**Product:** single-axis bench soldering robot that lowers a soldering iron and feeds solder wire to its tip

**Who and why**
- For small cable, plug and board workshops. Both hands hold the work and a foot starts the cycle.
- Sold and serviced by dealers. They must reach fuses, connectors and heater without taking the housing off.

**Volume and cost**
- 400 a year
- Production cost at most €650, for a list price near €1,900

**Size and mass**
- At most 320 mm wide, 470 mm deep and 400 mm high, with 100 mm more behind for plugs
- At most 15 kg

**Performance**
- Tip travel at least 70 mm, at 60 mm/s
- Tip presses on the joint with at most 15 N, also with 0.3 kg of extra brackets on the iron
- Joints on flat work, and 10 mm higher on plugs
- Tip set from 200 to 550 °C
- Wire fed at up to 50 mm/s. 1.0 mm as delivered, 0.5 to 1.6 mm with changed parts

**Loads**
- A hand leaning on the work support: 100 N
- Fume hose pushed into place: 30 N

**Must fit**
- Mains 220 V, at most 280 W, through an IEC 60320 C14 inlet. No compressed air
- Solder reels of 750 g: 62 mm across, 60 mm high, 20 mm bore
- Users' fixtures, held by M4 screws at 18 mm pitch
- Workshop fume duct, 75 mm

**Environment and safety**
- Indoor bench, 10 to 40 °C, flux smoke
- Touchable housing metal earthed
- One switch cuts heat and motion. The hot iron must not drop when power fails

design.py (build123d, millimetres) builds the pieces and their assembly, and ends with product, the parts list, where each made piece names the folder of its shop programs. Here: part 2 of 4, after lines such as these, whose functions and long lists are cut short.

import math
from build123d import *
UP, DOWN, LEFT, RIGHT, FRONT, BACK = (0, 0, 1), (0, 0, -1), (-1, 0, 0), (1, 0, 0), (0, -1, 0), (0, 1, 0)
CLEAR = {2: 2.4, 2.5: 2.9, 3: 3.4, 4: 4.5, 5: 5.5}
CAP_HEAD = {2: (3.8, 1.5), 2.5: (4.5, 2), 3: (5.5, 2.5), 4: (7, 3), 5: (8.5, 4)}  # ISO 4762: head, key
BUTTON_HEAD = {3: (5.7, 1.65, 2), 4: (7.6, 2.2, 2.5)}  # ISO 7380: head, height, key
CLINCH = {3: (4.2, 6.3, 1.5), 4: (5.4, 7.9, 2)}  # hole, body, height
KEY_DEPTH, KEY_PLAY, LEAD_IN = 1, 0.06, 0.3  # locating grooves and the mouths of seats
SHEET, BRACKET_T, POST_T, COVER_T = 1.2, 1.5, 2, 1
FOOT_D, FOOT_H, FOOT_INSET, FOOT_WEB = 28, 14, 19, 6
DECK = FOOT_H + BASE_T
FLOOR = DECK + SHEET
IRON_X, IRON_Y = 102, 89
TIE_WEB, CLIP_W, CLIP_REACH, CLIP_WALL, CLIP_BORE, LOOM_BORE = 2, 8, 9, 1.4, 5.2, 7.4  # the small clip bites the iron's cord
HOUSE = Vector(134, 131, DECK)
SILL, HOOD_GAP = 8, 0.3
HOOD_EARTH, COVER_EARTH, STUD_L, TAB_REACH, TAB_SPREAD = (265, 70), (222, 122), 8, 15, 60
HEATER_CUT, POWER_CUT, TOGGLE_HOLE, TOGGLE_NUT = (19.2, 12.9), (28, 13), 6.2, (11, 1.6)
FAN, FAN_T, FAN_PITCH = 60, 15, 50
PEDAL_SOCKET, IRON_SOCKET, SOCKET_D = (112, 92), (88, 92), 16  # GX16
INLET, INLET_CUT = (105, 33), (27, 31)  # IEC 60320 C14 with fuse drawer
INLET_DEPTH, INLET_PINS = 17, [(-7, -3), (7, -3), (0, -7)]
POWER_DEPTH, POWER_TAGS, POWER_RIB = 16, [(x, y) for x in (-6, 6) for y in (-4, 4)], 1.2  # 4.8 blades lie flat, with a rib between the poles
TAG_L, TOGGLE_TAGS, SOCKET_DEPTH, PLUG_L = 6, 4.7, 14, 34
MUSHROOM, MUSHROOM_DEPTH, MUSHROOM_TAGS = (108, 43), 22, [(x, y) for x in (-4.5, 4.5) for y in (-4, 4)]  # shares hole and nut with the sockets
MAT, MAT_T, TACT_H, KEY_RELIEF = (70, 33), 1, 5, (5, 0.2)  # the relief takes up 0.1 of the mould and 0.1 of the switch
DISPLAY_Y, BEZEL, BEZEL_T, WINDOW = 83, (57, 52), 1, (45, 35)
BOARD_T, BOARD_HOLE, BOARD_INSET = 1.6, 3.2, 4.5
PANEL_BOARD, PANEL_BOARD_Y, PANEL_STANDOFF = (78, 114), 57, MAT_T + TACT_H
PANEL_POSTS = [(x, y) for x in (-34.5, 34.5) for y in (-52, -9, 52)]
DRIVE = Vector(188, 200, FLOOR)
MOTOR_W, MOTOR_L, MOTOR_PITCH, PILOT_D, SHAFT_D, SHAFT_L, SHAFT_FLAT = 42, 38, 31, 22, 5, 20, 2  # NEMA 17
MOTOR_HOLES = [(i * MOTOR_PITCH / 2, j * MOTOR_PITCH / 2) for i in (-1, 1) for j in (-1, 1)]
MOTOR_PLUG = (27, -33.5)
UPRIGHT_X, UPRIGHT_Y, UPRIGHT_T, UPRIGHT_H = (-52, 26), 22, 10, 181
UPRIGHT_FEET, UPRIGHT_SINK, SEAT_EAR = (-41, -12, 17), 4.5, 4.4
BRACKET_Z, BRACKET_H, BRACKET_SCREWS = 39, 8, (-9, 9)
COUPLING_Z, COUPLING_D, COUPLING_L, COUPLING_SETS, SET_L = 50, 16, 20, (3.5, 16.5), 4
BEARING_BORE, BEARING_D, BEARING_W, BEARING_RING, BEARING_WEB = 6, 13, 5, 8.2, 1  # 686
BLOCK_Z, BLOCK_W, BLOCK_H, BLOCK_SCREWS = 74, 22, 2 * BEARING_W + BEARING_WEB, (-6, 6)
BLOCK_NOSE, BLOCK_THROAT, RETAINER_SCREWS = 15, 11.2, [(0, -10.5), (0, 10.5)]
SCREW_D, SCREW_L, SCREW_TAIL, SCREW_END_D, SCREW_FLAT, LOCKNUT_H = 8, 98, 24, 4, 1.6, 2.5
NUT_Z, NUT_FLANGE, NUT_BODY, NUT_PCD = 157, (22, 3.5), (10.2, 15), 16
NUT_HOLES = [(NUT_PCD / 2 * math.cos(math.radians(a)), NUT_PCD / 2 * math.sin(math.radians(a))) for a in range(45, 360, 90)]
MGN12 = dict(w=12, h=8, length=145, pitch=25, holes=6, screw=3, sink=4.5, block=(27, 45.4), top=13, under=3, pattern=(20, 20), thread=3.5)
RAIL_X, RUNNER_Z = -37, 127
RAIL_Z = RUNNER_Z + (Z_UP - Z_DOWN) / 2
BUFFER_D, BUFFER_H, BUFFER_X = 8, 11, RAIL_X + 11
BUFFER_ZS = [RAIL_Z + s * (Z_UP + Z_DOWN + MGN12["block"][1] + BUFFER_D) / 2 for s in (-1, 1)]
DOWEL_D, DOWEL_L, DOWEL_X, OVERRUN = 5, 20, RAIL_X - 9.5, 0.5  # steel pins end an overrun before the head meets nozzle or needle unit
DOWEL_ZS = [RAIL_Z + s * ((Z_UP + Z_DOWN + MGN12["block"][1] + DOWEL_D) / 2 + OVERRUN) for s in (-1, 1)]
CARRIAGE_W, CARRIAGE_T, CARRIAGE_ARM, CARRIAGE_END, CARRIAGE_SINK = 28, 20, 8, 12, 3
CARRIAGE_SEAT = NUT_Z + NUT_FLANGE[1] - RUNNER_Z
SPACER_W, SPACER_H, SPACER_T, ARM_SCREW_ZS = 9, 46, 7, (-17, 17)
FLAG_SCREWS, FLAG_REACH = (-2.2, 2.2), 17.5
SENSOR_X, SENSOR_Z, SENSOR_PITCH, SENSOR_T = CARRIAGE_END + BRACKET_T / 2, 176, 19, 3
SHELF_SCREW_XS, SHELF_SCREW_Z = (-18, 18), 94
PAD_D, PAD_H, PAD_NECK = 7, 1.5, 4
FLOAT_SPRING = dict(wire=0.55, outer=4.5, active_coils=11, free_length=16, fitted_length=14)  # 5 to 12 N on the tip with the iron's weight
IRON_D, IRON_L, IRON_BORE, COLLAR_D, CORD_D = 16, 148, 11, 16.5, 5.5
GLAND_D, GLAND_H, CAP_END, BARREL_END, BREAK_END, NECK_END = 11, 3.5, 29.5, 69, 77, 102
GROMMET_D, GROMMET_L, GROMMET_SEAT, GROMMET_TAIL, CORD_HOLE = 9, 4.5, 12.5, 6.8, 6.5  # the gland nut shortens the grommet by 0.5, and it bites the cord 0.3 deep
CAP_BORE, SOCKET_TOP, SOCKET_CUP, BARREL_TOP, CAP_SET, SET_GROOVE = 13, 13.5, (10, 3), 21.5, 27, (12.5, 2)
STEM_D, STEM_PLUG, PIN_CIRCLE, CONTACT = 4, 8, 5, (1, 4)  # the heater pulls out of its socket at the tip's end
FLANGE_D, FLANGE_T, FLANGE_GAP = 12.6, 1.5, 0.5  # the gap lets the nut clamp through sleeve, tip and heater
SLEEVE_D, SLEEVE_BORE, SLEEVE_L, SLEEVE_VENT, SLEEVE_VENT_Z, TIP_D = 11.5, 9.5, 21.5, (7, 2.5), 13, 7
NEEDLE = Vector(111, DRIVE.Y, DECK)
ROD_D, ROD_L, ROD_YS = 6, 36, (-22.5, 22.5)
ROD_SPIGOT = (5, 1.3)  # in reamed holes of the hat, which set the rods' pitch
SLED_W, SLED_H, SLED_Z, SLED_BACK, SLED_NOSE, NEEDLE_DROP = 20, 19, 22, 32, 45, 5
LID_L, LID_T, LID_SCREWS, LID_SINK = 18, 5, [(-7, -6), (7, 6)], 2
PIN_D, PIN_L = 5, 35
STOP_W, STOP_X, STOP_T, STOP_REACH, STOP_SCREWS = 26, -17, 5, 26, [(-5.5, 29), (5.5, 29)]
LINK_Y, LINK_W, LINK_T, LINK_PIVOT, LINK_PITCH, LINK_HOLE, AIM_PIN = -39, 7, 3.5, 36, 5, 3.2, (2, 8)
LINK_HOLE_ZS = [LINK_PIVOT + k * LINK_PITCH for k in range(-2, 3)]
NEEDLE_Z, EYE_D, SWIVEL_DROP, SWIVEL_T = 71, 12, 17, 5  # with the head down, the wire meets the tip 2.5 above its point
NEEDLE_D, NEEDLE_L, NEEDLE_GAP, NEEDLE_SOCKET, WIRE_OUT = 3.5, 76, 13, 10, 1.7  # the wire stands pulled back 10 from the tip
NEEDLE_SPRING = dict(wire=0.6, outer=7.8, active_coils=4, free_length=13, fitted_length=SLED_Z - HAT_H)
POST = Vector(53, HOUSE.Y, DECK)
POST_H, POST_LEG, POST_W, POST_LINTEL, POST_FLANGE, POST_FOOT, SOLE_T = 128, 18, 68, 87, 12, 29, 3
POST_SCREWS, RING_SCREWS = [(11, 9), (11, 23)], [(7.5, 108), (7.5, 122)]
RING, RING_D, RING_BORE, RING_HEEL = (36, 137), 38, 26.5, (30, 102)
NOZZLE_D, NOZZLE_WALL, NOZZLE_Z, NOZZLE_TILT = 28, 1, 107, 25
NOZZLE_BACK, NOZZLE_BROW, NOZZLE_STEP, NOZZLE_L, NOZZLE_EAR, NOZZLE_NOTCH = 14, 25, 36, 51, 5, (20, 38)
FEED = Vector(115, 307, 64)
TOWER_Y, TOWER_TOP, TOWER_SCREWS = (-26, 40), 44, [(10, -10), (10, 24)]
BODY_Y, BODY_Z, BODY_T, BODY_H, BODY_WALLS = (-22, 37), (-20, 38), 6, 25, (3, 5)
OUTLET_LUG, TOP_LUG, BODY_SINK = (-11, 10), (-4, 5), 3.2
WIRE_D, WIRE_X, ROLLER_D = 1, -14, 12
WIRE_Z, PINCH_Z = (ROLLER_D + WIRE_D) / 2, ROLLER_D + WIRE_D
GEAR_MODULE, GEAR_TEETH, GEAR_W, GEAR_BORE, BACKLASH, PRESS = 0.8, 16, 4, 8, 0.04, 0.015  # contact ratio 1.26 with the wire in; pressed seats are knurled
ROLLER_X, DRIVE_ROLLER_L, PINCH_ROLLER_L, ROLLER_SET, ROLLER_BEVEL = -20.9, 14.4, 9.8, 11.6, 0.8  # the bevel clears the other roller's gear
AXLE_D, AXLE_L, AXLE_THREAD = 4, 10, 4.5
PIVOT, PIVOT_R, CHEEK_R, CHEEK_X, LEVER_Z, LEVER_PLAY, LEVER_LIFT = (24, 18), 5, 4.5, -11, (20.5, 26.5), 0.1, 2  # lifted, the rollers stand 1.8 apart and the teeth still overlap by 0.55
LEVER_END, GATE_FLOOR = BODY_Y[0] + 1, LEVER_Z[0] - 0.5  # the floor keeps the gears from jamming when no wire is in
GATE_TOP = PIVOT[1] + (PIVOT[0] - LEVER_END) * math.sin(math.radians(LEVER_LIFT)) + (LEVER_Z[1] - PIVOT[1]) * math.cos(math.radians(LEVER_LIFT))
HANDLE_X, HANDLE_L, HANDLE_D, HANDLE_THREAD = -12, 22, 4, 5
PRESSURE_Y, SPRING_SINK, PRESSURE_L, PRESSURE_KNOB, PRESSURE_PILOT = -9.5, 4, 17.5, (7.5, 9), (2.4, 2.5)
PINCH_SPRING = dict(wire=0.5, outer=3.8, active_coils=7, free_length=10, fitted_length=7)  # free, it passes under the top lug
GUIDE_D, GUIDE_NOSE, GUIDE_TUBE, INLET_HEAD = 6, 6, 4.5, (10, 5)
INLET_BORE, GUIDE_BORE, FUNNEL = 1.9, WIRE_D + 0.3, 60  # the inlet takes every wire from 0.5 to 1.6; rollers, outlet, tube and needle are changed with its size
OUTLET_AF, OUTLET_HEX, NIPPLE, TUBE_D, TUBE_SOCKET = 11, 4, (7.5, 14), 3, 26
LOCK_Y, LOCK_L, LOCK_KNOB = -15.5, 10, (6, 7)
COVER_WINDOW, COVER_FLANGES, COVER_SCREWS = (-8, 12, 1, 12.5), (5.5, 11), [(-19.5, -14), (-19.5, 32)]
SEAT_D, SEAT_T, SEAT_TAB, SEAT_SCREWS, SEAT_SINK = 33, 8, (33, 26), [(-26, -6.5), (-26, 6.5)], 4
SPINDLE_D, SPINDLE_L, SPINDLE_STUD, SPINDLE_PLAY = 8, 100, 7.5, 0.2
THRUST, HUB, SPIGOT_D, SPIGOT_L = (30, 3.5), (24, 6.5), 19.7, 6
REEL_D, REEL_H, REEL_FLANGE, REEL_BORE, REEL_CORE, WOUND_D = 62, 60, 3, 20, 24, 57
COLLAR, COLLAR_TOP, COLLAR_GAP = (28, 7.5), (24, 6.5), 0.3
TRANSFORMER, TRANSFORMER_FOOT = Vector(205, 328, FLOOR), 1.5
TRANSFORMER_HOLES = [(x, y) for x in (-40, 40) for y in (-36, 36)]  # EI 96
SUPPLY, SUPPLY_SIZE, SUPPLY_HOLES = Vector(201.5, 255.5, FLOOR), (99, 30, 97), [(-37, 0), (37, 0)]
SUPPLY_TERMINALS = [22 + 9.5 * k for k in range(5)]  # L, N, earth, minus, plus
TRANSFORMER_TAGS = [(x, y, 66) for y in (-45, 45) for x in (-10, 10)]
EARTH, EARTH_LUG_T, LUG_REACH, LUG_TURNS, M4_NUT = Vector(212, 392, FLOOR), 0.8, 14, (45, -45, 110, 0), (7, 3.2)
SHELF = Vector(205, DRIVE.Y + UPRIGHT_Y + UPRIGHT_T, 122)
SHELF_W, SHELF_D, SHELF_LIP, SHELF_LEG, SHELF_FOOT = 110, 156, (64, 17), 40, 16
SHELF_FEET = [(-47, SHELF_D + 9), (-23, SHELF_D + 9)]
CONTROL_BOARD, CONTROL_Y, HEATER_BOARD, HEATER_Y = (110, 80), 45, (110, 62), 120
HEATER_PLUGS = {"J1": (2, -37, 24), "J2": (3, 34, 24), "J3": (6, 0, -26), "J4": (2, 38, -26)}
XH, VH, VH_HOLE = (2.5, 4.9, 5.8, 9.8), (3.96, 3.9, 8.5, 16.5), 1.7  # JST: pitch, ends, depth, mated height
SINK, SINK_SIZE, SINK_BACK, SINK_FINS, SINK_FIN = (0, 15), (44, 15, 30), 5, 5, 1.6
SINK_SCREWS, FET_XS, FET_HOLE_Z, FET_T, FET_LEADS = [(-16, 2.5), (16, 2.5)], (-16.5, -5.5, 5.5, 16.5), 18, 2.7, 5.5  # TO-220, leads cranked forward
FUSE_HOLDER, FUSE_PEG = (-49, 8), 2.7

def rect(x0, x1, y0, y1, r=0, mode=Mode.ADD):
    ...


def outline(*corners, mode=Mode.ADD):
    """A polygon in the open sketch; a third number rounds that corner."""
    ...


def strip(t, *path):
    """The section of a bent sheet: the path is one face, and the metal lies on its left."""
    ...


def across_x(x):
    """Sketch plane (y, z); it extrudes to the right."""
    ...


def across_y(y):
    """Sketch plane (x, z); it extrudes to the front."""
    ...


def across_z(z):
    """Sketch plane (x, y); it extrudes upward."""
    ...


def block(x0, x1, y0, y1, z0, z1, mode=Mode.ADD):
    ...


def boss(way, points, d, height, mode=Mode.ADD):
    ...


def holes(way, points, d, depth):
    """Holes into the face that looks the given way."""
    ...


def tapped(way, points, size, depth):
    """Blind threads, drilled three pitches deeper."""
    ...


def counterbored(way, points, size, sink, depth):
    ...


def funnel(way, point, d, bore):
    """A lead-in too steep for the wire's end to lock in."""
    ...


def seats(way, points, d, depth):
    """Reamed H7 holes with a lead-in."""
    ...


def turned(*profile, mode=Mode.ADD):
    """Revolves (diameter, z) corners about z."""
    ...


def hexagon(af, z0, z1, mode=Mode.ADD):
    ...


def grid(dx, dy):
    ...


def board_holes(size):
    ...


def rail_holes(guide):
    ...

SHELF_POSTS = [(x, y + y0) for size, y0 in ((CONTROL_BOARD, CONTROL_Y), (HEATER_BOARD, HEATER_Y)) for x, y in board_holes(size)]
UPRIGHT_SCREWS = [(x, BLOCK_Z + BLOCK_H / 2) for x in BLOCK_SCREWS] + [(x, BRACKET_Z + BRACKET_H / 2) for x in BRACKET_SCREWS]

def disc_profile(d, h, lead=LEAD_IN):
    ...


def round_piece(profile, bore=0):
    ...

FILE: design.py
def make_stop_block():
    with BuildPart() as part:
        with BuildSketch(across_y(STOP_W / 2)):
            outline((0, 0), (STOP_T, 0), (STOP_T, SLED_H), (STOP_REACH, SLED_H), (STOP_REACH, SLED_H + LID_T), (0, SLED_H + LID_T))
        extrude(amount=STOP_W)
        holes(DOWN, [(-STOP_X, 0, SLED_H)], PIN_D + 1.5, LID_T)
        holes(LEFT, [(0, y, z - SLED_Z) for y, z in STOP_SCREWS], 3, STOP_T)
    return part.part


def eye_outline(tail):
    """A ring round the needle on a tail that hangs down."""
    with BuildSketch(mode=Mode.PRIVATE) as eye:
        Circle(EYE_D / 2)
        rect(-tail, tail, -SWIVEL_DROP, 0)
        fillet([v for v in eye.vertices() if -EYE_D / 2 < v.Y < -1], 3.2)
    add(eye.sketch)


def make_needle_link():
    """Its origin is on the needle's axis."""
    side = IRON_X - NEEDLE.X + SLED_W / 2 + LINK_T
    toe = LINK_HOLE_ZS[0] - NEEDLE_Z - LINK_W / 2
    with BuildPart() as part:
        with BuildSketch(across_y(LINK_W / 2)):
            eye_outline(side)
            outline((-side, toe), (LINK_T - side, toe), (LINK_T - side, -SWIVEL_DROP - 4, 1.6), (side, -SWIVEL_DROP - 4, 2), (side, -SWIVEL_DROP), (-side, -SWIVEL_DROP))
        extrude(amount=LINK_W)
        fillet(part.edges().filter_by(Axis.X).group_by(Axis.Z)[0], 3)
        holes(FRONT, [(0, -LINK_W / 2, 0)], NEEDLE_D + 3, LINK_W)
        holes(FRONT, [(0, -LINK_W / 2, -SWIVEL_DROP)], 3, LINK_W)
        holes(LEFT, [(-side, 0, z - NEEDLE_Z) for z in LINK_HOLE_ZS], LINK_HOLE, LINK_T)
    return part.part


def make_needle_clamp():
    with BuildPart() as part:
        with BuildSketch(across_y(0)):
            eye_outline(LINK_W / 2)
            with Locations((0, -SWIVEL_DROP)):
                Circle(LINK_W / 2)
        extrude(amount=SWIVEL_T)
        holes(BACK, [(0, 0, 0)], NEEDLE_D + 0.1, SWIVEL_T)
        holes(BACK, [(0, 0, -SWIVEL_DROP)], CLEAR[3], SWIVEL_T)
        holes(UP, [(0, -SWIVEL_T / 2, EYE_D / 2)], 3, EYE_D / 2)
    return part.part


# ---------------------------------------------------------------- fume extraction

def make_fume_post():
    root, tilt = 2.5 * POST_T, math.radians(NOZZLE_TILT)
    with BuildPart() as part:
        with BuildSketch(across_y(POST_T)):
            outline((root, SOLE_T), (POST_LEG, SOLE_T), (POST_LEG, POST_LINTEL, 3), (POST_W, POST_LINTEL, 3), (POST_W, POST_H, 3), (root, POST_H))
            with Locations((IRON_X - POST.X, NOZZLE_Z + POST_T / 2 * math.tan(tilt))):
                Ellipse(NOZZLE_D / 2 + 0.15, NOZZLE_D / 2 / math.cos(tilt) + POST_T / 2 * math.tan(tilt) + 0.1, mode=Mode.SUBTRACT)
        extrude(amount=POST_T)
        with BuildSketch(across_z(SOLE_T)):
            strip(POST_T, (0, POST_FLANGE), (0, 0), (root, 0))
        extrude(amount=POST_H - SOLE_T)
        holes(LEFT, [(0, *p) for p in RING_SCREWS], CLEAR[3], POST_T)
    return part.part


def make_post_foot():
    """Both legs of the post's angle are welded to it."""
    with BuildPart() as part:
        with BuildSketch():
            outline((0, 0, 2 * POST_T), (POST_LEG, 0), (POST_LEG, POST_FOOT, 2), (0, POST_FOOT, 2))
            with Locations(*POST_SCREWS):
                SlotOverall(6.5, CLEAR[3], mode=Mode.SUBTRACT)
        extrude(amount=SOLE_T)
    return part.part


def make_fume_nozzle():
    rake = NOZZLE_D * math.tan(math.radians(NOZZLE_TILT))
    with BuildPart() as part:
        with BuildSketch(across_y(NOZZLE_BACK)):
            Circle(NOZZLE_D / 2)
            Circle(NOZZLE_D / 2 - NOZZLE_WALL, mode=Mode.SUBTRACT)
        extrude(amount=NOZZLE_BACK + NOZZLE_L + rake)
        with BuildSketch(across_x(0)):
            outline((-NOZZLE_L - rake, -NOZZLE_D), (-NOZZLE_L + rake, NOZZLE_D), (-2 * NOZZLE_L, NOZZLE_D), (-2 * NOZZLE_L, -NOZZLE_D))
            outline((-2 * NOZZLE_L, NOZZLE_EAR), (-NOZZLE_STEP, NOZZLE_EAR), (NOZZLE_STEP - 2 * NOZZLE_BROW, NOZZLE_D - NOZZLE_EAR), (-2 * NOZZLE_L, NOZZLE_D))
        extrude(amount=NOZZLE_D, both=True, mode=Mode.SUBTRACT)
        with BuildSketch():
            with Locations((0, -NOZZLE_NOTCH[1] - NOZZLE_D)):
                SlotOverall(2 * NOZZLE_D, NOZZLE_NOTCH[0], rotation=90)  # the tip passes here
        extrude(amount=-NOZZLE_D, mode=Mode.SUBTRACT)
    return part.part


def make_hose_ring():
    """Its origin is the middle of the ring."""
    def tangent(y, z, side):
        a = math.atan2(z, y) + side * math.acos(RING_D / 2 / math.hypot(y, z))
        return RING_D / 2 * math.cos(a), RING_D / 2 * math.sin(a)

    brow, heel = (POST_T - RING[0], POST_H - 1 - RING[1]), (RING_HEEL[0] - RING[0], RING_HEEL[1] - RING[1])
    with BuildPart() as part:
        with BuildSketch(across_x(0)):
            with BuildLine():
                Polyline(tangent(*brow, -1), brow, (brow[0], heel[1]), heel, tangent(*heel, 1))
                ThreePointArc(tangent(*heel, 1), (0, RING_D / 2), tangent(*brow, -1))
            make_face()
            Circle(RING_BORE / 2, mode=Mode.SUBTRACT)
        extrude(amount=-BRACKET_T)
        holes(RIGHT, [(0, y - RING[0], z - RING[1]) for y, z in RING_SCREWS], CLEAR[3], BRACKET_T)
    return part.part


# ---------------------------------------------------------------- wire feeder

def make_feeder_tower():
    depth, bottom, relief = HOUSE.X - FEED.X - 2 * HOOD_GAP, DECK - FEED.Z, 2 * SHEET + 0.2
    with BuildPart() as part:
        with BuildSketch(across_z(bottom + relief)):
            strip(SHEET, (depth, TOWER_Y[1]), (0, TOWER_Y[1]), (0, TOWER_Y[0]), (depth, TOWER_Y[0]))
        extrude(amount=TOWER_TOP - bottom - 2 * relief)
        with BuildSketch(across_y(TOWER_Y[1] - relief)):
            strip(SHEET, (depth, TOWER_TOP), (0, TOWER_TOP), (0, bottom), (depth, bottom))
        extrude(amount=TOWER_Y[1] - TOWER_Y[0] - 2 * relief)
        for y in (TOWER_Y[0], TOWER_Y[1] - SHEET):
            block(2 * relief, depth, y, y + SHEET, bottom, TOWER_TOP)  # the end flanges close the corners
        holes(LEFT, [(0, 0, 0)], PILOT_D + 0.5, SHEET)
        holes(LEFT, [(0, *p) for p in MOTOR_HOLES], CLEAR[3], SHEET)  # NEMA 17
        holes(DOWN, [(*p, bottom) for p in TOWER_SCREWS], CLINCH[4][0], SHEET)
    return part.part


def make_feeder_body():
    front, rear, r = BODY_Y[0] + BODY_WALLS[0], BODY_Y[1] - BODY_WALLS[1], 2.6
    low, high, roof = WIRE_Z - OUTLET_LUG[1] / 2, WIRE_Z + OUTLET_LUG[1] / 2, BODY_Z[1] - TOP_LUG[1]
    with BuildPart() as part:
        block(-BODY_T, 0, *BODY_Y, *BODY_Z)
        with BuildSketch(across_x(0)):
            rect(rear, BODY_Y[1], *BODY_Z)
            outline((BODY_Y[0], BODY_Z[0]), (front, BODY_Z[0]), (front, low, r), (OUTLET_LUG[0], low), (OUTLET_LUG[0], high), (front, high, r),
                    (front, GATE_FLOOR), (BODY_Y[0], GATE_FLOOR))
            outline((BODY_Y[0], GATE_TOP), (front, GATE_TOP), (front, roof, r), (TOP_LUG[0], roof), (TOP_LUG[0], BODY_Z[1]), (BODY_Y[0], BODY_Z[1]))
        extrude(amount=-BODY_H)
        holes(RIGHT, [(0, 0, 0)], PILOT_D + 0.1, BODY_T)
        counterbored(LEFT, [(-BODY_T, *p) for p in MOTOR_HOLES], 3, BODY_SINK, BODY_T)  # NEMA 17
        holes(RIGHT, [(0, *PIVOT)], 3, BODY_T)
        seats(BACK, [(WIRE_X, BODY_Y[1], WIRE_Z)], GUIDE_D, BODY_WALLS[1])
        seats(FRONT, [(WIRE_X, BODY_Y[0], WIRE_Z)], GUIDE_D, OUTLET_LUG[0] - BODY_Y[0])
        holes(LEFT, [(-BODY_H, LOCK_Y, WIRE_Z)], 3, BODY_H + WIRE_X)
        holes(UP, [(HANDLE_X, PRESSURE_Y, BODY_Z[1])], 4, TOP_LUG[1])
        holes(BACK, [(x, BODY_Y[1], z) for x, z in COVER_SCREWS], 3, BODY_WALLS[1])
    return part.part


def make_feeder_cover():
    """Its origin is on its outer face, over the motor's axis."""
    front, rear, shift = BODY_Y[0] - COVER_T - 0.3, BODY_Y[1] + COVER_T, BODY_H + 2 * COVER_T
    with BuildPart() as part:
        with BuildSketch(across_z(BODY_Z[0])):
            strip(COVER_T, (COVER_FLANGES[1] + COVER_T, rear), (0, rear), (0, front), (COVER_FLANGES[0] + COVER_T, front))
        extrude(amount=BODY_Z[1] - BODY_Z[0])
        block(0, COVER_T, *COVER_WINDOW, Mode.SUBTRACT)
        holes(LEFT, [(0, LOCK_Y, WIRE_Z)], LOCK_KNOB[0] + 1.5, COVER_T)
        notch = INLET_HEAD[0] / 2 + 1
        block(shift + WIRE_X - notch, shift, BODY_Y[1], rear, WIRE_Z - notch, WIRE_Z + notch, Mode.SUBTRACT)
        holes(BACK, [(shift + x, rear, z) for x, z in COVER_SCREWS], CLEAR[3], COVER_T)
    return part.part


def make_pinch_lever():
    """Its origin is on its pivot, on the side toward the feeder's plate."""
    width, cheek = AXLE_L - 2 * LEVER_PLAY, -CHEEK_X - BODY_T - LEVER_PLAY
    end, low, high = LEVER_END - PIVOT[0], LEVER_Z[0] - PIVOT[1], LEVER_Z[1] - PIVOT[1]
    axle, middle = (-PIVOT[0], PINCH_Z - PIVOT[1]), HANDLE_X + BODY_T + LEVER_PLAY
    with BuildPart() as part:
        with BuildSketch(across_x(0)):
            outline((end, low), (-PIVOT_R, low, 2.1), (-PIVOT_R, -PIVOT_R, 4), (PIVOT_R, -PIVOT_R, 4), (PIVOT_R, high, 4), (end, high))
        extrude(amount=-width)
        with BuildSketch(across_x(0)):
            outline((end, high), (end, low), (axle[0] - CHEEK_R, low, 2.1), (axle[0] - CHEEK_R, axle[1] - CHEEK_R, 4), (axle[0] + CHEEK_R, axle[1] - CHEEK_R, 4),
                    (axle[0] + CHEEK_R, low, 2.1), (0, low), (0, high))
        extrude(amount=-cheek)
        seats(LEFT, [(-width, 0, 0)], AXLE_D, width)
        holes(RIGHT, [(0, *axle)], 3, cheek)
        holes(UP, [(middle, PRESSURE_Y - PIVOT[0], high)], PINCH_SPRING["outer"] + 0.4, SPRING_SINK)
        tapped(FRONT, [(middle, end, (low + high) / 2)], 3, HANDLE_THREAD + 1)
    return part.part


HANDLE = [(2.2, -HANDLE_THREAD), (3, 0.4 - HANDLE_THREAD), (3, 9), (HANDLE_D, 9.5), (HANDLE_D, HANDLE_L - 0.5), (HANDLE_D - 1, HANDLE_L)]


def make_lever_handle():
    return round_piece(HANDLE)


def roller_profile(length):
    """A seat for the gear, then the knurled band that bites the wire."""
    seat = GEAR_BORE + PRESS
    return [(seat - 2 * LEAD_IN, 0), (seat, LEAD_IN), (seat, GEAR_W), (ROLLER_D - 2 * ROLLER_BEVEL, GEAR_W), (ROLLER_D, GEAR_W + ROLLER_BEVEL),
            (ROLLER_D, length - LEAD_IN), (ROLLER_D - 2 * LEAD_IN, length)]


def make_drive_roller():
    with BuildPart() as part:
        turned((SHAFT_D, 0), *roller_profile(DRIVE_ROLLER_L), (SHAFT_D, DRIVE_ROLLER_L))
        holes(RIGHT, [(ROLLER_D / 2, 0, ROLLER_SET)], 3, ROLLER_D / 2)
    return part.part


def make_pinch_roller():
    return round_piece(roller_profile(PINCH_ROLLER_L), AXLE_D)


def make_feed_gear():
    pitch_r, pressure = GEAR_MODULE * GEAR_TEETH / 2, math.radians(20)
    base_r, root_r, tip_r = pitch_r * math.cos(pressure), pitch_r - 1.25 * GEAR_MODULE, pitch_r + GEAR_MODULE

    def flank(r, tooth, side):
        roll = math.acos(min(base_r / r, 1))
        half = (math.pi * GEAR_MODULE / 2 - BACKLASH) / (2 * pitch_r) + math.tan(pressure) - pressure - math.tan(roll) + roll
        a = 2 * math.pi * tooth / GEAR_TEETH + side * half
        return r * math.cos(a), r * math.sin(a)

    with BuildPart() as part:
        with BuildSketch():
            with BuildLine():
                for k in range(GEAR_TEETH):
                    for side in (-1, 1):
                        Line(flank(root_r, k, side), flank(base_r, k, side))
                        ThreePointArc(*[flank(r, k, side) for r in (base_r, pitch_r, tip_r)])
                    Line(flank(tip_r, k, -1), flank(tip_r, k, 1))
                    Line(flank(root_r, k, 1), flank(root_r, k + 1, -1))
            make_face()
        extrude(amount=GEAR_W)
        seats(UP, [(0, 0, GEAR_W)], GEAR_BORE, GEAR_W)
    return part.part


INLET_L, OUTLET_L = BODY_Y[1] - GUIDE_NOSE, -BODY_Y[0] - GUIDE_NOSE
INLET_WAY, INLET_MOUTH, OUTLET_MOUTH = (INLET_BORE - 0.1, 19), 6, 2.7  # the bore widens where the two drillings meet, so the wire finds no ledge
INLET_GUIDE = [(3, -INLET_L), (GUIDE_TUBE, 3 - INLET_L), (GUIDE_TUBE, -BODY_WALLS[1] - 1.5), (GUIDE_D + PRESS, -BODY_WALLS[1]), (GUIDE_D + PRESS, 0),
               (INLET_HEAD[0], 0), (INLET_HEAD[0], INLET_HEAD[1] - 0.5), (INLET_HEAD[0] - 1, INLET_HEAD[1])]
OUTLET_NOSE = [(3, -OUTLET_L), (GUIDE_D - 0.05, 4 - OUTLET_L), (GUIDE_D - 0.05, 0)]
OUTLET_NIPPLE = [(NIPPLE[0], OUTLET_HEX), (NIPPLE[0], OUTLET_HEX + NIPPLE[1] - 0.5), (NIPPLE[0] - 1, OUTLET_HEX + NIPPLE[1])]


def make_inlet_guide():
    with BuildPart() as part:
        add(round_piece(INLET_GUIDE, INLET_WAY[0]))
        holes(DOWN, [(0, 0, -INLET_L)], INLET_BORE, INLET_L + INLET_HEAD[1] - INLET_WAY[1])
        funnel(UP, (0, 0, INLET_HEAD[1]), INLET_MOUTH, INLET_WAY[0])
    return part.part


def make_outlet_nozzle():
    with BuildPart() as part:
        turned((0, -OUTLET_L), *OUTLET_NOSE, *OUTLET_NIPPLE, (0, OUTLET_HEX + NIPPLE[1]))
        hexagon(OUTLET_AF, 0, OUTLET_HEX)
        holes(DOWN, [(0, 0, -OUTLET_L)], GUIDE_BORE, 2 * OUTLET_L)
        holes(UP, [(0, 0, OUTLET_HEX + NIPPLE[1])], TUBE_D, TUBE_SOCKET)
        funnel(DOWN, (0, 0, -OUTLET_L), OUTLET_MOUTH, GUIDE_BORE)
        holes(FRONT, [(0, -OUTLET_AF / 2, OUTLET_HEX / 2)], 2, OUTLET_AF / 2)  # a set screw holds the tube against the wire's push
    return part.part


# ---------------------------------------------------------------- reel holder

def make_reel_bracket():
    with BuildPart() as part:
        with BuildSketch() as shape:
            Circle(SEAT_D / 2)
            rect(-SEAT_TAB[0], 0, -SEAT_TAB[1] / 2, SEAT_TAB[1] / 2, 2)
            fillet([v for v in shape.vertices() if -SEAT_D / 2 < v.X < 0], 5.5)
        extrude(amount=SEAT_T)
        holes(DOWN, [(0, 0)], 6, SEAT_T)
        counterbored(UP, [(*p, SEAT_T) for p in SEAT_SCREWS], 4, SEAT_SINK, SEAT_T)
    return part.part


SPINDLE = [(4.4, -SPINDLE_STUD), (6, 0.8 - SPINDLE_STUD), (6, 0), (SPINDLE_D, 0), (SPINDLE_D, SPINDLE_L - 1), (SPINDLE_D - 2, SPINDLE_L)]
SPINDLE_RELIEF = (4.6, 2)


def make_reel_spindle():
    with BuildPart() as part:
        turned((0, -SPINDLE_STUD), *SPINDLE, (0, SPINDLE_L))
        turned((SPINDLE_RELIEF[0], 0), (SPINDLE_D, 0), (SPINDLE_D, -SPINDLE_RELIEF[1]), (SPINDLE_RELIEF[0], -SPINDLE_RELIEF[1]), mode=Mode.SUBTRACT)
    return part.part


def make_thrust_washer():
    return round_piece(disc_profile(*THRUST), SPINDLE_D + SPINDLE_PLAY)


REEL_HUB = [(SPIGOT_D - 2, HUB[1] + SPIGOT_L), (SPIGOT_D, HUB[1] + SPIGOT_L - 2), (SPIGOT_D, HUB[1]), HUB, (HUB[0], 0.5), (HUB[0] - 1, 0)]
REEL_COLLAR = [(SPIGOT_D - 2, -SPIGOT_L), (SPIGOT_D, 2 - SPIGOT_L), (SPIGOT_D, 0), (COLLAR[0] - 1, 0), (COLLAR[0], 0.5), (COLLAR[0], COLLAR[1] - 0.5),
               (COLLAR[0] - 1, COLLAR[1]), (COLLAR_TOP[0], COLLAR[1]), (COLLAR_TOP[0], COLLAR[1] + COLLAR_TOP[1] - 0.5), (COLLAR_TOP[0] - 1, COLLAR[1] + COLLAR_TOP[1])]


def make_reel_hub():
    return round_piece(REEL_HUB, SPINDLE_D + SPINDLE_PLAY)


def make_reel_collar():
    with BuildPart() as part:
        add(round_piece(REEL_COLLAR, SPINDLE_D + SPINDLE_PLAY))
        holes(LEFT, [(-COLLAR_TOP[0] / 2, 0, COLLAR[1] + COLLAR_TOP[1] / 2)], 3, COLLAR_TOP[0] / 2)
    return part.part


# ---------------------------------------------------------------- Z drive

def make_upright():
    with BuildPart() as part:
        with BuildSketch(across_y(UPRIGHT_T)):
            rect(*UPRIGHT_X, 0, UPRIGHT_H)
        extrude(amount=UPRIGHT_T)
        with BuildSketch(across_y(KEY_DEPTH)):  # seats that locate rail, motor bracket and bearing block
            with Locations((RAIL_X, RAIL_Z)):
                RectangleRounded(MGN12["w"] + KEY_PLAY, MGN12["length"] + 7, 3.2)
            for w, h, z in ((BLOCK_W, BLOCK_H, BLOCK_Z), (MOTOR_W, BRACKET_H, BRACKET_Z)):  # closed all round, so motor and screw are in line
                with Locations((0, z + h / 2)):
                    Rectangle(w + KEY_PLAY, h + KEY_PLAY)
                    with Locations(*grid(w + KEY_PLAY - SEAT_EAR, h + KEY_PLAY)):
                        Circle(SEAT_EAR / 2)
        extrude(amount=KEY_DEPTH, mode=Mode.SUBTRACT)
        holes(FRONT, [(RAIL_X, 0, RAIL_Z + z) for z in rail_holes(MGN12)] + [(BUFFER_X, 0, z) for z in BUFFER_ZS], 3, UPRIGHT_T)
        holes(FRONT, [(SENSOR_X + s * SENSOR_PITCH / 2, 0, SENSOR_Z) for s in (-1, 1)], 3, UPRIGHT_T)
        holes(FRONT, [(x, 0, SHELF_SCREW_Z) for x in SHELF_SCREW_XS], CLEAR[4], UPRIGHT_T)
        seats(FRONT, [(DOWEL_X, 0, z) for z in DOWEL_ZS], DOWEL_D, UPRIGHT_T)
        counterbored(BACK, [(x, UPRIGHT_T, z) for x, z in UPRIGHT_SCREWS], 4, UPRIGHT_SINK, UPRIGHT_T)
        tapped(DOWN, [(x, UPRIGHT_T / 2, 0) for x in UPRIGHT_FEET], 5, 13)
    return part.part


def make_motor_bracket():
    back = UPRIGHT_Y + KEY_DEPTH
    with BuildPart() as part:
        with BuildSketch():
            outline((-MOTOR_W / 2, -MOTOR_W / 2, 4), (MOTOR_W / 2, -MOTOR_W / 2, 4), (MOTOR_W / 2, back), (-MOTOR_W / 2, back))
        extrude(amount=BRACKET_H)
        seats(DOWN, [(0, 0)], PILOT_D + 0.1, BRACKET_H)
        holes(DOWN, MOTOR_HOLES, CLEAR[3], BRACKET_H)  # NEMA 17
        tapped(BACK, [(x, back, BRACKET_H / 2) for x in BRACKET_SCREWS], 4, 9)
    return part.part


def bearing_outline(back):
    outline((-BLOCK_W / 2, -BLOCK_NOSE, 4), (BLOCK_W / 2, -BLOCK_NOSE, 4), (BLOCK_W / 2, back), (-BLOCK_W / 2, back))
    Circle(BLOCK_THROAT / 2, mode=Mode.SUBTRACT)


def make_bearing_block():
    back = UPRIGHT_Y + KEY_DEPTH
    with BuildPart() as part:
        with BuildSketch():
            bearing_outline(back)
        extrude(amount=BLOCK_H)
        seats(DOWN, [(0, 0)], BEARING_D, 2 * BEARING_W)  # two 686
        holes(DOWN, RETAINER_SCREWS, 3, BLOCK_H)
        tapped(BACK, [(x, back, BLOCK_H / 2) for x in BLOCK_SCREWS], 4, 9)
    return part.part


def make_bearing_retainer():
    with BuildPart() as part:
        with BuildSketch():
            bearing_outline(BLOCK_NOSE)
        extrude(amount=BRACKET_T)
        holes(DOWN, RETAINER_SCREWS, CLEAR[3], BRACKET_T)
    return part.part


def make_z_carriage():
    """Its origin is on the screw's axis, level with the middle of the runner."""
    left, right, top = RAIL_X - CARRIAGE_W / 2, RAIL_X + CARRIAGE_W / 2, CARRIAGE_SEAT + CARRIAGE_ARM
    with BuildPart() as part:
        with BuildSketch(across_y(CARRIAGE_T / 2)):
            outline((left, -SPACER_H / 2), (right, -SPACER_H / 2, 2), (right, CARRIAGE_SEAT, 5.5), (CARRIAGE_END, CARRIAGE_SEAT), (CARRIAGE_END, top), (left, top))
        extrude(amount=CARRIAGE_T)
        with BuildSketch(across_x(left)):
            Rectangle(SPACER_W + KEY_PLAY, 2 * top)
        extrude(amount=KEY_DEPTH, mode=Mode.SUBTRACT)
        counterbored(FRONT, [(RAIL_X + x, -CARRIAGE_T / 2, z) for x, z in grid(*MGN12["pattern"])], 3, CARRIAGE_SINK, CARRIAGE_T)
        tapped(LEFT, [(left + KEY_DEPTH, 0, z) for z in ARM_SCREW_ZS], 4, 10)
        holes(UP, [(0, 0, top)], NUT_BODY[0] + 0.3, CARRIAGE_ARM)
        holes(UP, [(*p, top) for p in NUT_HOLES], CLEAR[3], CARRIAGE_ARM)
        tapped(RIGHT, [(CARRIAGE_END, y, top - CARRIAGE_ARM / 2) for y in FLAG_SCREWS], 2, 4.2)
    return part.part


def make_arm_spacer():
    with BuildPart() as part:
        with BuildSketch(across_x(0)):
            RectangleRounded(SPACER_W, SPACER_H, 2)
        extrude(amount=SPACER_T)
        holes(LEFT, [(0, 0, z) for z in ARM_SCREW_ZS], CLEAR[4], SPACER_T)
    return part.part


def make_home_flag():
    with BuildPart() as part:
        with BuildSketch(across_x(0)):
            rect(-6, FLAG_REACH, -CARRIAGE_ARM / 2, CARRIAGE_ARM / 2, 1)
        extrude(amount=BRACKET_T)
        holes(LEFT, [(0, y, 0) for y in FLAG_SCREWS], CLEAR[2], BRACKET_T)
    return part.part


# ---------------------------------------------------------------- shelf and boards

def make_shelf():
    """Its origin is the middle of its top front edge."""
    left, drop, relief = -SHELF_W / 2, FLOOR - SHELF.Z, 3 * SHEET
    with BuildPart() as part:
        block(left, -left, relief, SHELF_D - relief, -SHEET, 0)
        with BuildSketch(across_x(left)):
            strip(SHEET, (relief, 0), (0, 0), (0, -SHELF_LIP[1]))
        extrude(amount=SHELF_LIP[0])
        with BuildSketch(across_x(left)):
            strip(SHEET, (SHELF_D + SHELF_FOOT, drop + SHEET), (SHELF_D, drop + SHEET), (SHELF_D, 0), (SHELF_D - relief, 0))
        extrude(amount=SHELF_LEG)
        holes(UP, SHELF_POSTS, CLINCH[3][0], SHEET)
        holes(DOWN, [(*p, drop) for p in SHELF_FEET], CLEAR[4], SHEET)
        holes(FRONT, [(DRIVE.X + x - SHELF.X, 0, drop + SHELF_SCREW_Z) for x in SHELF_SCREW_XS], CLINCH[4][0], SHEET)
    return part.part


def bare_board(size, posts, power_pins=(), pegs=()):
    with BuildPart() as part:
        with BuildSketch():
            Rectangle(*size)
        extrude(amount=BOARD_T)
        holes(DOWN, posts, BOARD_HOLE, BOARD_T)
        if power_pins:
            holes(DOWN, power_pins, VH_HOLE, BOARD_T)
            holes(DOWN, pegs, FUSE_PEG, BOARD_T)
    return part.part

SINK_HOLES = [(SINK[0] + x, SINK[1] + y) for x, y in SINK_SCREWS]


def make_control_board():
    return bare_board(CONTROL_BOARD, board_holes(CONTROL_BOARD))


def make_heater_board():
    pins = [(x + (k - (poles - 1) / 2) * VH[0], y) for poles, x, y in (HEATER_PLUGS["J1"], HEATER_PLUGS["J2"]) for k in range(poles)]
    return bare_board(HEATER_BOARD, board_holes(HEATER_BOARD) + SINK_HOLES, pins, [FUSE_HOLDER])


def make_panel_board():
    return bare_board(PANEL_BOARD, PANEL_POSTS)


def sink_section():
    w, d, _ = SINK_SIZE
    fins = [w / 2 - k * (w - SINK_FIN) / (SINK_FINS - 1) for k in range(SINK_FINS)]
    comb = [p for x in fins for p in ((x, SINK_BACK), (x, d), (x - SINK_FIN, d), (x - SINK_FIN, SINK_BACK))]
    return [(-w / 2, 0), (w / 2, 0), *comb[1:-1]]


def make_heat_sink():
    with BuildPart() as part:
        with BuildSketch():
            outline(*sink_section())
        extrude(amount=SINK_SIZE[2])
        tapped(DOWN, SINK_SCREWS, 3, 6)
        holes(FRONT, [(x, 0, FET_HOLE_Z) for x in FET_XS], 3, SINK_BACK)
    return part.part


# ---------------------------------------------------------------- standard parts

def cap_screw(size, length):
    head, key = CAP_HEAD[size]
    with BuildPart() as part:
        turned((0, -length), (size, -length), (size, 0), (head, 0), (head, 0.9 * size), (head - 0.2 * size, size), (0, size))
        hexagon(key, 0.45 * size, size, Mode.SUBTRACT)
    return part.part


def button_screw(size, length):
    head, height, key = BUTTON_HEAD[size]
    with BuildPart() as part:
        turned((0, -length), (size, -length), (size, 0), (head, 0), (head, 0.2 * height), (0.8 * head, 0.7 * height, 1), (1.25 * key, height), (0, height))
        hexagon(key, 0.3 * height, height, Mode.SUBTRACT)
    return part.part


def sunk_screw(size, length):
    with BuildPart() as part:
        turned((0, -length), (size, -length), (size, -0.62 * size), (2.24 * size, 0), (0, 0))
        hexagon(2, -1.3, 0, Mode.SUBTRACT)
    return part.part


def set_screw(size, length):
    with BuildPart() as part:
        turned((0, -length), (size - 0.7, -length), (size, 0.35 - length), (size, 0), (0, 0))
        hexagon(size / 2, -1.5, 0, Mode.SUBTRACT)
    return part.part


def hex_nut(size, af, height):
    with BuildPart() as part:
        hexagon(af, 0, height)
        turned((size, 0), (af - 0.1, 0), (1.2 * af, 0.06 * af), (1.2 * af, height - 0.06 * af), (af - 0.1, height), (size, height), mode=Mode.INTERSECT)
    return part.part


def ring(bore, d, height):
    return round_piece([(d, 0), (d, height)], bore)


def coil(spring):
    return ring(spring["outer"] - 2 * spring["wire"], spring["outer"], spring["fitted_length"])


def make_float_spring():
    return coil(FLOAT_SPRING)


def make_needle_spring():
    return coil(NEEDLE_SPRING)


def make_pinch_spring():
    return coil(PINCH_SPRING)


def clinch_nut(size):
    hole, body, height = CLINCH[size]
    return round_piece([(hole, -0.9), (hole, 0), (body, 0), (body, height)], size)


def make_shoulder_screw():
    with BuildPart() as part:
        turned((0, -AXLE_THREAD), (3, -AXLE_THREAD), (3, 0), (AXLE_D - 0.04, 0), (AXLE_D - 0.04, AXLE_L), (7, AXLE_L), (7, AXLE_L + 3), (0, AXLE_L + 3))
        hexagon(2, AXLE_L + 1, AXLE_L + 3, Mode.SUBTRACT)
    return part.part


def make_foot():
    with BuildPart() as part:
        turned((CLEAR[4], 0), (FOOT_D, 0), (FOOT_D - 3, -FOOT_H, 1.5), (10, -FOOT_H), (10, -FOOT_WEB), (CLEAR[4], -FOOT_WEB))
    return part.part


def make_tie_mount():
    with BuildPart() as part:
        with BuildSketch(across_y(5)):
            outline((-7.5, 0), (7.5, 0), (7.5, 7, 1), (3.5, 7), (3.5, TIE_WEB), (-3.5, TIE_WEB), (-3.5, 7), (-7.5, 7, 1))
        extrude(amount=10)
        block(-8, 8, -2.6, 2.6, 3, 5, Mode.SUBTRACT)
        holes(DOWN, [(0, 0)], CLEAR[3], TIE_WEB)
    return part.part


def make_cord_clip(bore):
    r = bore / 2 + CLIP_WALL
    with BuildPart() as part:
        with BuildSketch(across_y(CLIP_W / 2)):
            rect(-CLIP_W / 2, CLIP_REACH, 0, TIE_WEB)
            with Locations((CLIP_REACH, r)):
                Circle(r - 0.1)
                Circle(bore / 2, mode=Mode.SUBTRACT)
        extrude(amount=CLIP_W)
        holes(DOWN, [(0, 0)], CLEAR[3], TIE_WEB)
    return part.part


def make_stepper():
    with BuildPart() as part:
        for z0, z1, corner in ((-MOTOR_L, 9 - MOTOR_L, 3), (9 - MOTOR_L, -8, 5), (-8, 0, 3)):
            with BuildSketch(across_z(z0)) as frame:
                Rectangle(MOTOR_W, MOTOR_W)
                chamfer(frame.vertices(), corner)
            extrude(amount=z1 - z0)
        boss(UP, [(0, 0)], PILOT_D, 2)
        block(MOTOR_W / 2, MOTOR_PLUG[0], -8, 8, MOTOR_PLUG[1] - 4, MOTOR_PLUG[1] + 4)
        holes(UP, [(0, 0, 2)], SHAFT_D + 0.06, MOTOR_L)
        holes(UP, [(0, 0, -8)], 22.4, 21)
        holes(UP, MOTOR_HOLES, 3, 5)
    return part.part


def make_rotor():
    with BuildPart() as part:
        turned((0, 3 - MOTOR_L), (SHAFT_D, 3 - MOTOR_L), (SHAFT_D, -28.9), (22, -28.9), (22, -8.1), (SHAFT_D, -8.1), (SHAFT_D, SHAFT_L - LEAD_IN), (SHAFT_D - 2 * LEAD_IN, SHAFT_L), (0, SHAFT_L))
        block(SHAFT_FLAT, SHAFT_D, -SHAFT_D, SHAFT_D, 5, SHAFT_L, Mode.SUBTRACT)
    return part.part


def make_outer_ring():
    """With its shields, which stand back from the faces."""
    with BuildPart() as part:
        turned((BEARING_RING + 0.1, 0.3), (11.4, 0.3), (11.4, 0), (BEARING_D, 0), (BEARING_D, BEARING_W), (11.4, BEARING_W), (11.4, BEARING_W - 0.3), (BEARING_RING + 0.1, BEARING_W - 0.3))
    return part.part


def make_striker_pad():
    return round_piece([(PAD_D - 1, -PAD_H), (PAD_D, 0), (PAD_NECK, 0), (PAD_NECK, BRACKET_T), (PAD_NECK + 1.2, BRACKET_T), (PAD_NECK - 1, BRACKET_T + PAD_H)])


def make_reel():
    return round_piece([(REEL_D, 0), (REEL_D, REEL_FLANGE), (REEL_CORE, REEL_FLANGE), (REEL_CORE, REEL_H - REEL_FLANGE), (REEL_D, REEL_H - REEL_FLANGE), (REEL_D, REEL_H)], REEL_BORE)


def make_winding():
    return ring(REEL_CORE, WOUND_D, REEL_H - 2 * REEL_FLANGE)


def make_coupling():
    with BuildPart() as part:
        turned((SHAFT_D, 0), *disc_profile(COUPLING_D, COUPLING_L), (SCREW_END_D, COUPLING_L), (SCREW_END_D, COUPLING_L / 2), (SHAFT_D, COUPLING_L / 2))
        for k, z in enumerate((7, 8.8, 10.6, 12.4)):
            block(-COUPLING_D, COUPLING_D, (-1) ** k * 4, (-1) ** k * -COUPLING_D, z, z + 0.6, Mode.SUBTRACT)
        holes(RIGHT, [(COUPLING_D / 2, 0, z) for z in COUPLING_SETS], 3, COUPLING_D / 2)
    return part.part


def make_lead_screw():
    journal, thread = LEAD_IN - 2 * BEARING_W, -2 * BEARING_W - LOCKNUT_H - 1
    with BuildPart() as part:
        turned((0, -SCREW_TAIL), (SCREW_END_D, -SCREW_TAIL), (SCREW_END_D, thread), (5, thread), (5, journal), (BEARING_BORE, journal), (BEARING_BORE, 0),
               (SCREW_D, 0), (SCREW_D, SCREW_L - 1), (SCREW_D - 2, SCREW_L), (0, SCREW_L))
        block(SCREW_FLAT, SCREW_D, -SCREW_D, SCREW_D, -SCREW_TAIL, thread - 0.5, Mode.SUBTRACT)
    return part.part


def make_lead_nut():
    with BuildPart() as part:
        add(round_piece([(NUT_FLANGE[0], 0), NUT_FLANGE, (NUT_BODY[0], NUT_FLANGE[1]), NUT_BODY], SCREW_D + 0.1))
        holes(DOWN, NUT_HOLES, 3, NUT_FLANGE[1])
    return part.part


def rail_section(guide, play=0, mode=Mode.ADD):
    w, h = guide["w"] / 2 + play, guide["h"]
    side = [(w, 0), (w, -0.55 * h), (w - 0.12 * h, -0.7 * h), (w, -0.85 * h), (w, -h - play)]
    outline(*side, *[(-x, y) for x, y in side[::-1]], mode=mode)


def make_rail(guide):
    with BuildPart() as part:
        with BuildSketch():
            rail_section(guide)
        extrude(amount=guide["length"] / 2, both=True)
        counterbored(FRONT, [(0, -guide["h"], z) for z in rail_holes(guide)], guide["screw"], guide["sink"], guide["h"])
    return part.part


def make_runner(guide):
    w, length = guide["block"]
    with BuildPart() as part:
        for half, step in ((0.35 * length, 0), (length / 2, 0.3)):
            with BuildSketch():
                rect(step - w / 2, w / 2 - step, step - guide["top"], -guide["under"])
                rail_section(guide, 0.02, Mode.SUBTRACT)
            extrude(amount=half, both=True)
        holes(FRONT, [(x, -guide["top"], z) for x, z in grid(*guide["pattern"])], guide["screw"], guide["thread"])
    return part.part


def make_guide_rod():
    with BuildPart() as part:
        d, length = ROD_SPIGOT[0] - 0.02, ROD_SPIGOT[1]
        add(round_piece([(d - 2 * LEAD_IN, -length), (d, LEAD_IN - length), (d, 0), (ROD_D, 0), *disc_profile(ROD_D, ROD_L)[2:]]))
        holes(DOWN, [(0, 0, -length)], 3, 8)
        holes(UP, [(0, 0, ROD_L)], 3, 8)
    return part.part


def make_home_sensor():
    with BuildPart() as part:
        with BuildSketch(across_y(0)):
            SlotOverall(SENSOR_PITCH + 6, 6.3)
        extrude(amount=SENSOR_T)
        for s in (-1, 1):
            block(s * 1.55, s * 6, -10.8, 0, -3.15, 3.15)
        holes(BACK, [(s * SENSOR_PITCH / 2, 0, 0) for s in (-1, 1)], 3.3, SENSOR_T)
    return part.part


def make_heater():
    """A coil round the tip's shank on a ceramic foot; a thin stem carries its plug up into the cool end."""
    coil_end, top, pilot = 2 * FLANGE_T - SLEEVE_L - FLANGE_GAP, NECK_END + FLANGE_T - BARREL_TOP - 0.5, 2 * FLANGE_T
    with BuildPart() as part:
        turned((0, top), (STEM_PLUG, top), (STEM_PLUG, top - STEM_PLUG), (STEM_D, top - STEM_PLUG - 2), (STEM_D, pilot), (IRON_BORE - 0.2, pilot), (IRON_BORE - 0.2, FLANGE_T),
               (FLANGE_D, FLANGE_T), (FLANGE_D, 0), (SLEEVE_BORE - 0.3, 0), (SLEEVE_BORE - 0.3, coil_end), (5.05, coil_end), (5.05, -2), (0, -2))
        with Locations((0, 0, top + CONTACT[1] / 2)):
            with PolarLocations(PIN_CIRCLE / 2, 5, angular_range=330):
                Cylinder(CONTACT[0] / 2, CONTACT[1])
    return part.part


def make_grommet():
    """Its tail lines the gland nut, so the cord flexes on no metal."""
    return round_piece([(GROMMET_D, 0), (GROMMET_D, GROMMET_L), (GROMMET_TAIL, GROMMET_L), (GROMMET_TAIL, GROMMET_SEAT + 1)], CORD_D)


def make_heater_socket():
    with BuildPart() as part:
        add(round_piece(disc_profile(CAP_BORE - 0.2, BARREL_TOP - SOCKET_TOP)))
        holes(UP, [(0, 0, BARREL_TOP - SOCKET_TOP)], *SOCKET_CUP)
        with PolarLocations(PIN_CIRCLE / 2, 5, angular_range=330):  # one gap is wider, and keys it
            Cylinder(CONTACT[0] / 2, 2 * CONTACT[1], mode=Mode.SUBTRACT)
    return part.part


def make_tip():
    point = NECK_END + FLANGE_GAP + SLEEVE_L - IRON_L
    return round_piece([(1.4, point), (3.2, point + 4), (3.6, point + 10), (TIP_D, point + 13), (TIP_D, 0), (9, 0), (9, FLANGE_T), (5, FLANGE_T), (5, 17)])


def make_needle():
    with BuildPart() as part:
        add(round_piece([(2, 0), (2, 14), (4, 14), (4, 18), (6, 18), (6, 29), (NEEDLE_D, 29), (NEEDLE_D, NEEDLE_L)], GUIDE_BORE))
        holes(UP, [(0, 0, NEEDLE_L)], TUBE_D, NEEDLE_SOCKET)  # the feed tube is crimped in here
    return part.part


def make_rocker(face, cut, depth):
    with BuildPart() as part:
        with BuildSketch():
            RectangleRounded(*face, 0.8)
        extrude(amount=2)
        block(0.1 - cut[0] / 2, cut[0] / 2 - 0.1, 0.1 - cut[1] / 2, cut[1] / 2 - 0.1, -depth, 0)
        with BuildSketch(across_y(5)):
            half = face[0] / 2 - 2.2
            outline((-half, 2), (half, 2), (half, 2.6), (0, 3), (-half, 5))
        extrude(amount=10)
        for x in (-3.5, 3.5):
            block(x - 0.4, x + 0.4, -2.4, 2.4, -depth - TAG_L, -depth)
    return part.part


def make_power_switch():
    with BuildPart() as part:
        with BuildSketch():
            RectangleRounded(POWER_CUT[0] + 3, POWER_CUT[1] + 3, 0.8)
        extrude(amount=2)
        block(0.1 - POWER_CUT[0] / 2, POWER_CUT[0] / 2 - 0.1, 0.1 - POWER_CUT[1] / 2, POWER_CUT[1] / 2 - 0.1, -POWER_DEPTH, 0)
        with BuildSketch(across_y(5)):
            outline((-2, 2), (11, 2), (11, 2.6), (-2, 3.2))
        extrude(amount=10)
        for x, y in POWER_TAGS:
            block(x - 2.4, x + 2.4, y - 0.4, y + 0.4, -POWER_DEPTH - TAG_L, -POWER_DEPTH)
        block(2 - POWER_CUT[0] / 2, POWER_CUT[0] / 2 - 2, -POWER_RIB / 2, POWER_RIB / 2, -POWER_DEPTH - TAG_L - 1, -POWER_DEPTH)
    return part.part


def make_power_lens():
    with BuildPart() as part:
        with BuildSketch(across_y(5)):
            outline((-11, 2), (-2, 2), (-2, 3.2), (-10, 5.5))
        extrude(amount=10)
    return part.part


def make_mushroom_button():
    """Its contacts pass through the panel's hole, and the nut passes over them."""
    core = SOCKET_D - 0.5
    with BuildPart() as part:
        turned((0, -MUSHROOM_DEPTH), (core, -MUSHROOM_DEPTH), (core, -9), (SOCKET_D, -9), (SOCKET_D, 0), (22, 0), (22, 2), (14, 2), (14, 9),
               (30, 11), (30, 17), (24, 21), (0, 21))
        for x, y in MUSHROOM_TAGS:
            block(x - 1.4, x + 1.4, y - 0.4, y + 0.4, -MUSHROOM_DEPTH - TAG_L, -MUSHROOM_DEPTH)
    return part.part


def make_toggle():
    with BuildPart() as part:
        turned((0, -3), (6, -3), (6, 5), (2.7, 5), (3.3, 14.7, 1.2), (0, 14.7))
        hexagon(8, -3, -SHEET)
        block(-6.5, 6.5, -4, 4, -13, -3)
        with Locations((0, 0, -15.5)):
            with GridLocations(TOGGLE_TAGS, 0, 3, 1):
                Box(0.8, 2, 5)
    return part.part


def make_inlet():
    w, h = INLET_CUT
    with BuildPart() as part:
        with BuildSketch():
            RectangleRounded(w + 3.5, h + 3, 2)
        extrude(amount=3)
        block(0.1 - w / 2, w / 2 - 0.1, 0.1 - h / 2, h / 2 - 0.1, -INLET_DEPTH, 0)
        with BuildSketch(across_z(3)):
            outline((-12, 3), (-12, -8), (-7, -13), (7, -13), (12, -8), (12, 3))
        extrude(amount=-16, mode=Mode.SUBTRACT)
        block(-11, 11, 6, 14, 3, 3.6)  # fuse drawer
        for x, y in INLET_PINS:
            block(x - 1, x + 1, y - 2, y + 2, -INLET_DEPTH - TAG_L, 0)
    return part.part


def make_socket(poles):
    with BuildPart() as part:
        turned((0, -9), (SOCKET_D, -9), (SOCKET_D, 0), (19, 0), (19, 2), (SOCKET_D, 2), (SOCKET_D, 7), (13, 7), (13, -3), (0, -3))
        with Locations((0, 0, -5)):
            with PolarLocations(3.6, poles):
                Cylinder(0.75, 2 * (SOCKET_DEPTH - 5))
    return part.part


def make_plug(poles):
    with BuildPart() as part:
        turned((0, -4), (12.6, -4), (12.6, 5), (SOCKET_D, 5), (SOCKET_D, 0), (19, 0), (19, 8), (15, 9), (15, 22), (11, 26), (11, PLUG_L), (0, PLUG_L))
        block(-8, 8, -2.5, 2.5, PLUG_L - 6, PLUG_L - 1)  # cord grip
        with PolarLocations(3.6, poles):
            Cylinder(0.8, 8, mode=Mode.SUBTRACT)
    return part.part


def make_fan():
    with BuildPart() as part:
        with BuildSketch():
            RectangleRounded(FAN, FAN, 4)
            Circle(FAN / 2 - 1.5, mode=Mode.SUBTRACT)
            Circle(13)
        extrude(amount=FAN_T)
        with Locations((0, 0, 1)):
            with PolarLocations(21, 4, 45):
                Box(18, 2.5, 2)
        with Locations((0, 0, 8.5)):
            with PolarLocations(19, 7):
                Box(16, 12, 1, rotation=(45, 0, 0))
        holes(DOWN, grid(FAN_PITCH, FAN_PITCH), CLEAR[4], FAN_T)
    return part.part


def make_transformer():
    with BuildPart() as part:
        with BuildSketch():
            RectangleRounded(96, 84, 3)
        extrude(amount=TRANSFORMER_FOOT)
        block(-48, 48, -22, 22, 0, 82)
        for z in (19, 43):
            with BuildSketch(across_z(z)):
                RectangleRounded(62, 76, 12)
            extrude(amount=22)
        for z in (17, 41, 65):
            block(-32, 32, -39, 39, z, z + 2)
        for x, y, z in TRANSFORMER_TAGS:
            block(x - 2.4, x + 2.4, y, y - math.copysign(TAG_L, y), z - 0.4, z + 0.4)
        boss(BACK, [(x, -25, 42 + z) for x, z in grid(80, 64)], 8, 50)
        holes(DOWN, TRANSFORMER_HOLES, CLEAR[4], TRANSFORMER_FOOT)
    return part.part


def make_supply():
    w, d, h = SUPPLY_SIZE
    with BuildPart() as part:
        block(-w / 2, w / 2, -d / 2, d / 2, 0, h)
        block(w / 2, w / 2 + 2, -6, 6, SUPPLY_TERMINALS[0] - 6, SUPPLY_TERMINALS[-1] + 6)
        boss(RIGHT, [(w / 2, 0, z) for z in SUPPLY_TERMINALS], 6.5, 4)
        with BuildSketch(across_y(d / 2)):
            with Locations((0, h / 2)):
                with GridLocations(28, 10, 3, 8):
                    Rectangle(22, 4)
        extrude(amount=1, mode=Mode.SUBTRACT)
        holes(DOWN, SUPPLY_HOLES, 3, 5)
    return part.part


def make_lug():
    with BuildPart() as part:
        with BuildSketch():
            Circle(4)
            rect(0, LUG_REACH, -1.8, 1.8)
            Circle(2.15, mode=Mode.SUBTRACT)
        extrude(amount=EARTH_LUG_T)
        block(7, LUG_REACH, -1.8, 1.8, 0, 3)
    return part.part


def make_earth_tab():
    """Two 6.3 blades on one eye, cranked off the wall."""
    with BuildPart() as part:
        with BuildSketch():
            Circle(4.5)
            with PolarLocations(3.5, 2, -TAB_SPREAD / 2, 2 * TAB_SPREAD):
                Rectangle(7, 6.3)
            Circle(2.15, mode=Mode.SUBTRACT)
        extrude(amount=EARTH_LUG_T)
        for turn in (-TAB_SPREAD / 2, TAB_SPREAD / 2):
            with BuildSketch(Plane.XZ.rotated((0, 0, turn))):
                outline((6.2, 0), (7, 0), (7, 2), (TAB_REACH, 2), (TAB_REACH, 2 + EARTH_LUG_T), (6.2, 2 + EARTH_LUG_T))
            extrude(amount=3.15, both=True)
    return part.part


def make_connector(poles, family=XH):
    """A keyed header with its plug in it."""
    pitch, ends, depth, height = family
    half = ((poles - 1) * pitch + ends) / 2
    with BuildPart() as part:
        block(-half, half, -depth / 2, depth / 2, 0, 0.7 * height)
        block(0.6 - half, half - 0.6, 0.8 - depth / 2, depth / 2 - 0.8, 0, height)
        block(-1, 1, -depth / 2, 0, 0, height)
    return part.part


def make_mosfet():
    with BuildPart() as part:
        block(-5, 5, -FET_T, 0, 6, FET_HOLE_Z + 3.3)
        block(-5, 5, -4.6, 0, 6, FET_HOLE_Z - 3.4)
        for x in (-2.54, 0, 2.54):
            block(x - 0.4, x + 0.4, -FET_LEADS - 0.3, 0.3 - FET_LEADS, 0, 6.6)
            block(x - 0.4, x + 0.4, -FET_LEADS, -FET_T, 6, 6.6)
            boss(UP, [(x, -FET_LEADS)], 2, 0.5)
        holes(BACK, [(0, 0, FET_HOLE_Z)], 3.2, FET_T)
    return part.part


def make_tact_switch():
    with BuildPart() as part:
        block(-3, 3, -3, 3, 0, 3.5)
        boss(UP, [(0, 0)], 3.5, TACT_H)
    return part.part


def make_display():
    with BuildPart() as part:
        block(-28, 28, -22, 22, 0, PANEL_STANDOFF - 0.3)
        block(-WINDOW[0] / 2 - 1, WINDOW[0] / 2 + 1, -WINDOW[1] / 2 - 1, WINDOW[1] / 2 + 1, 0, PANEL_STANDOFF + SHEET - 0.2)
    return part.part
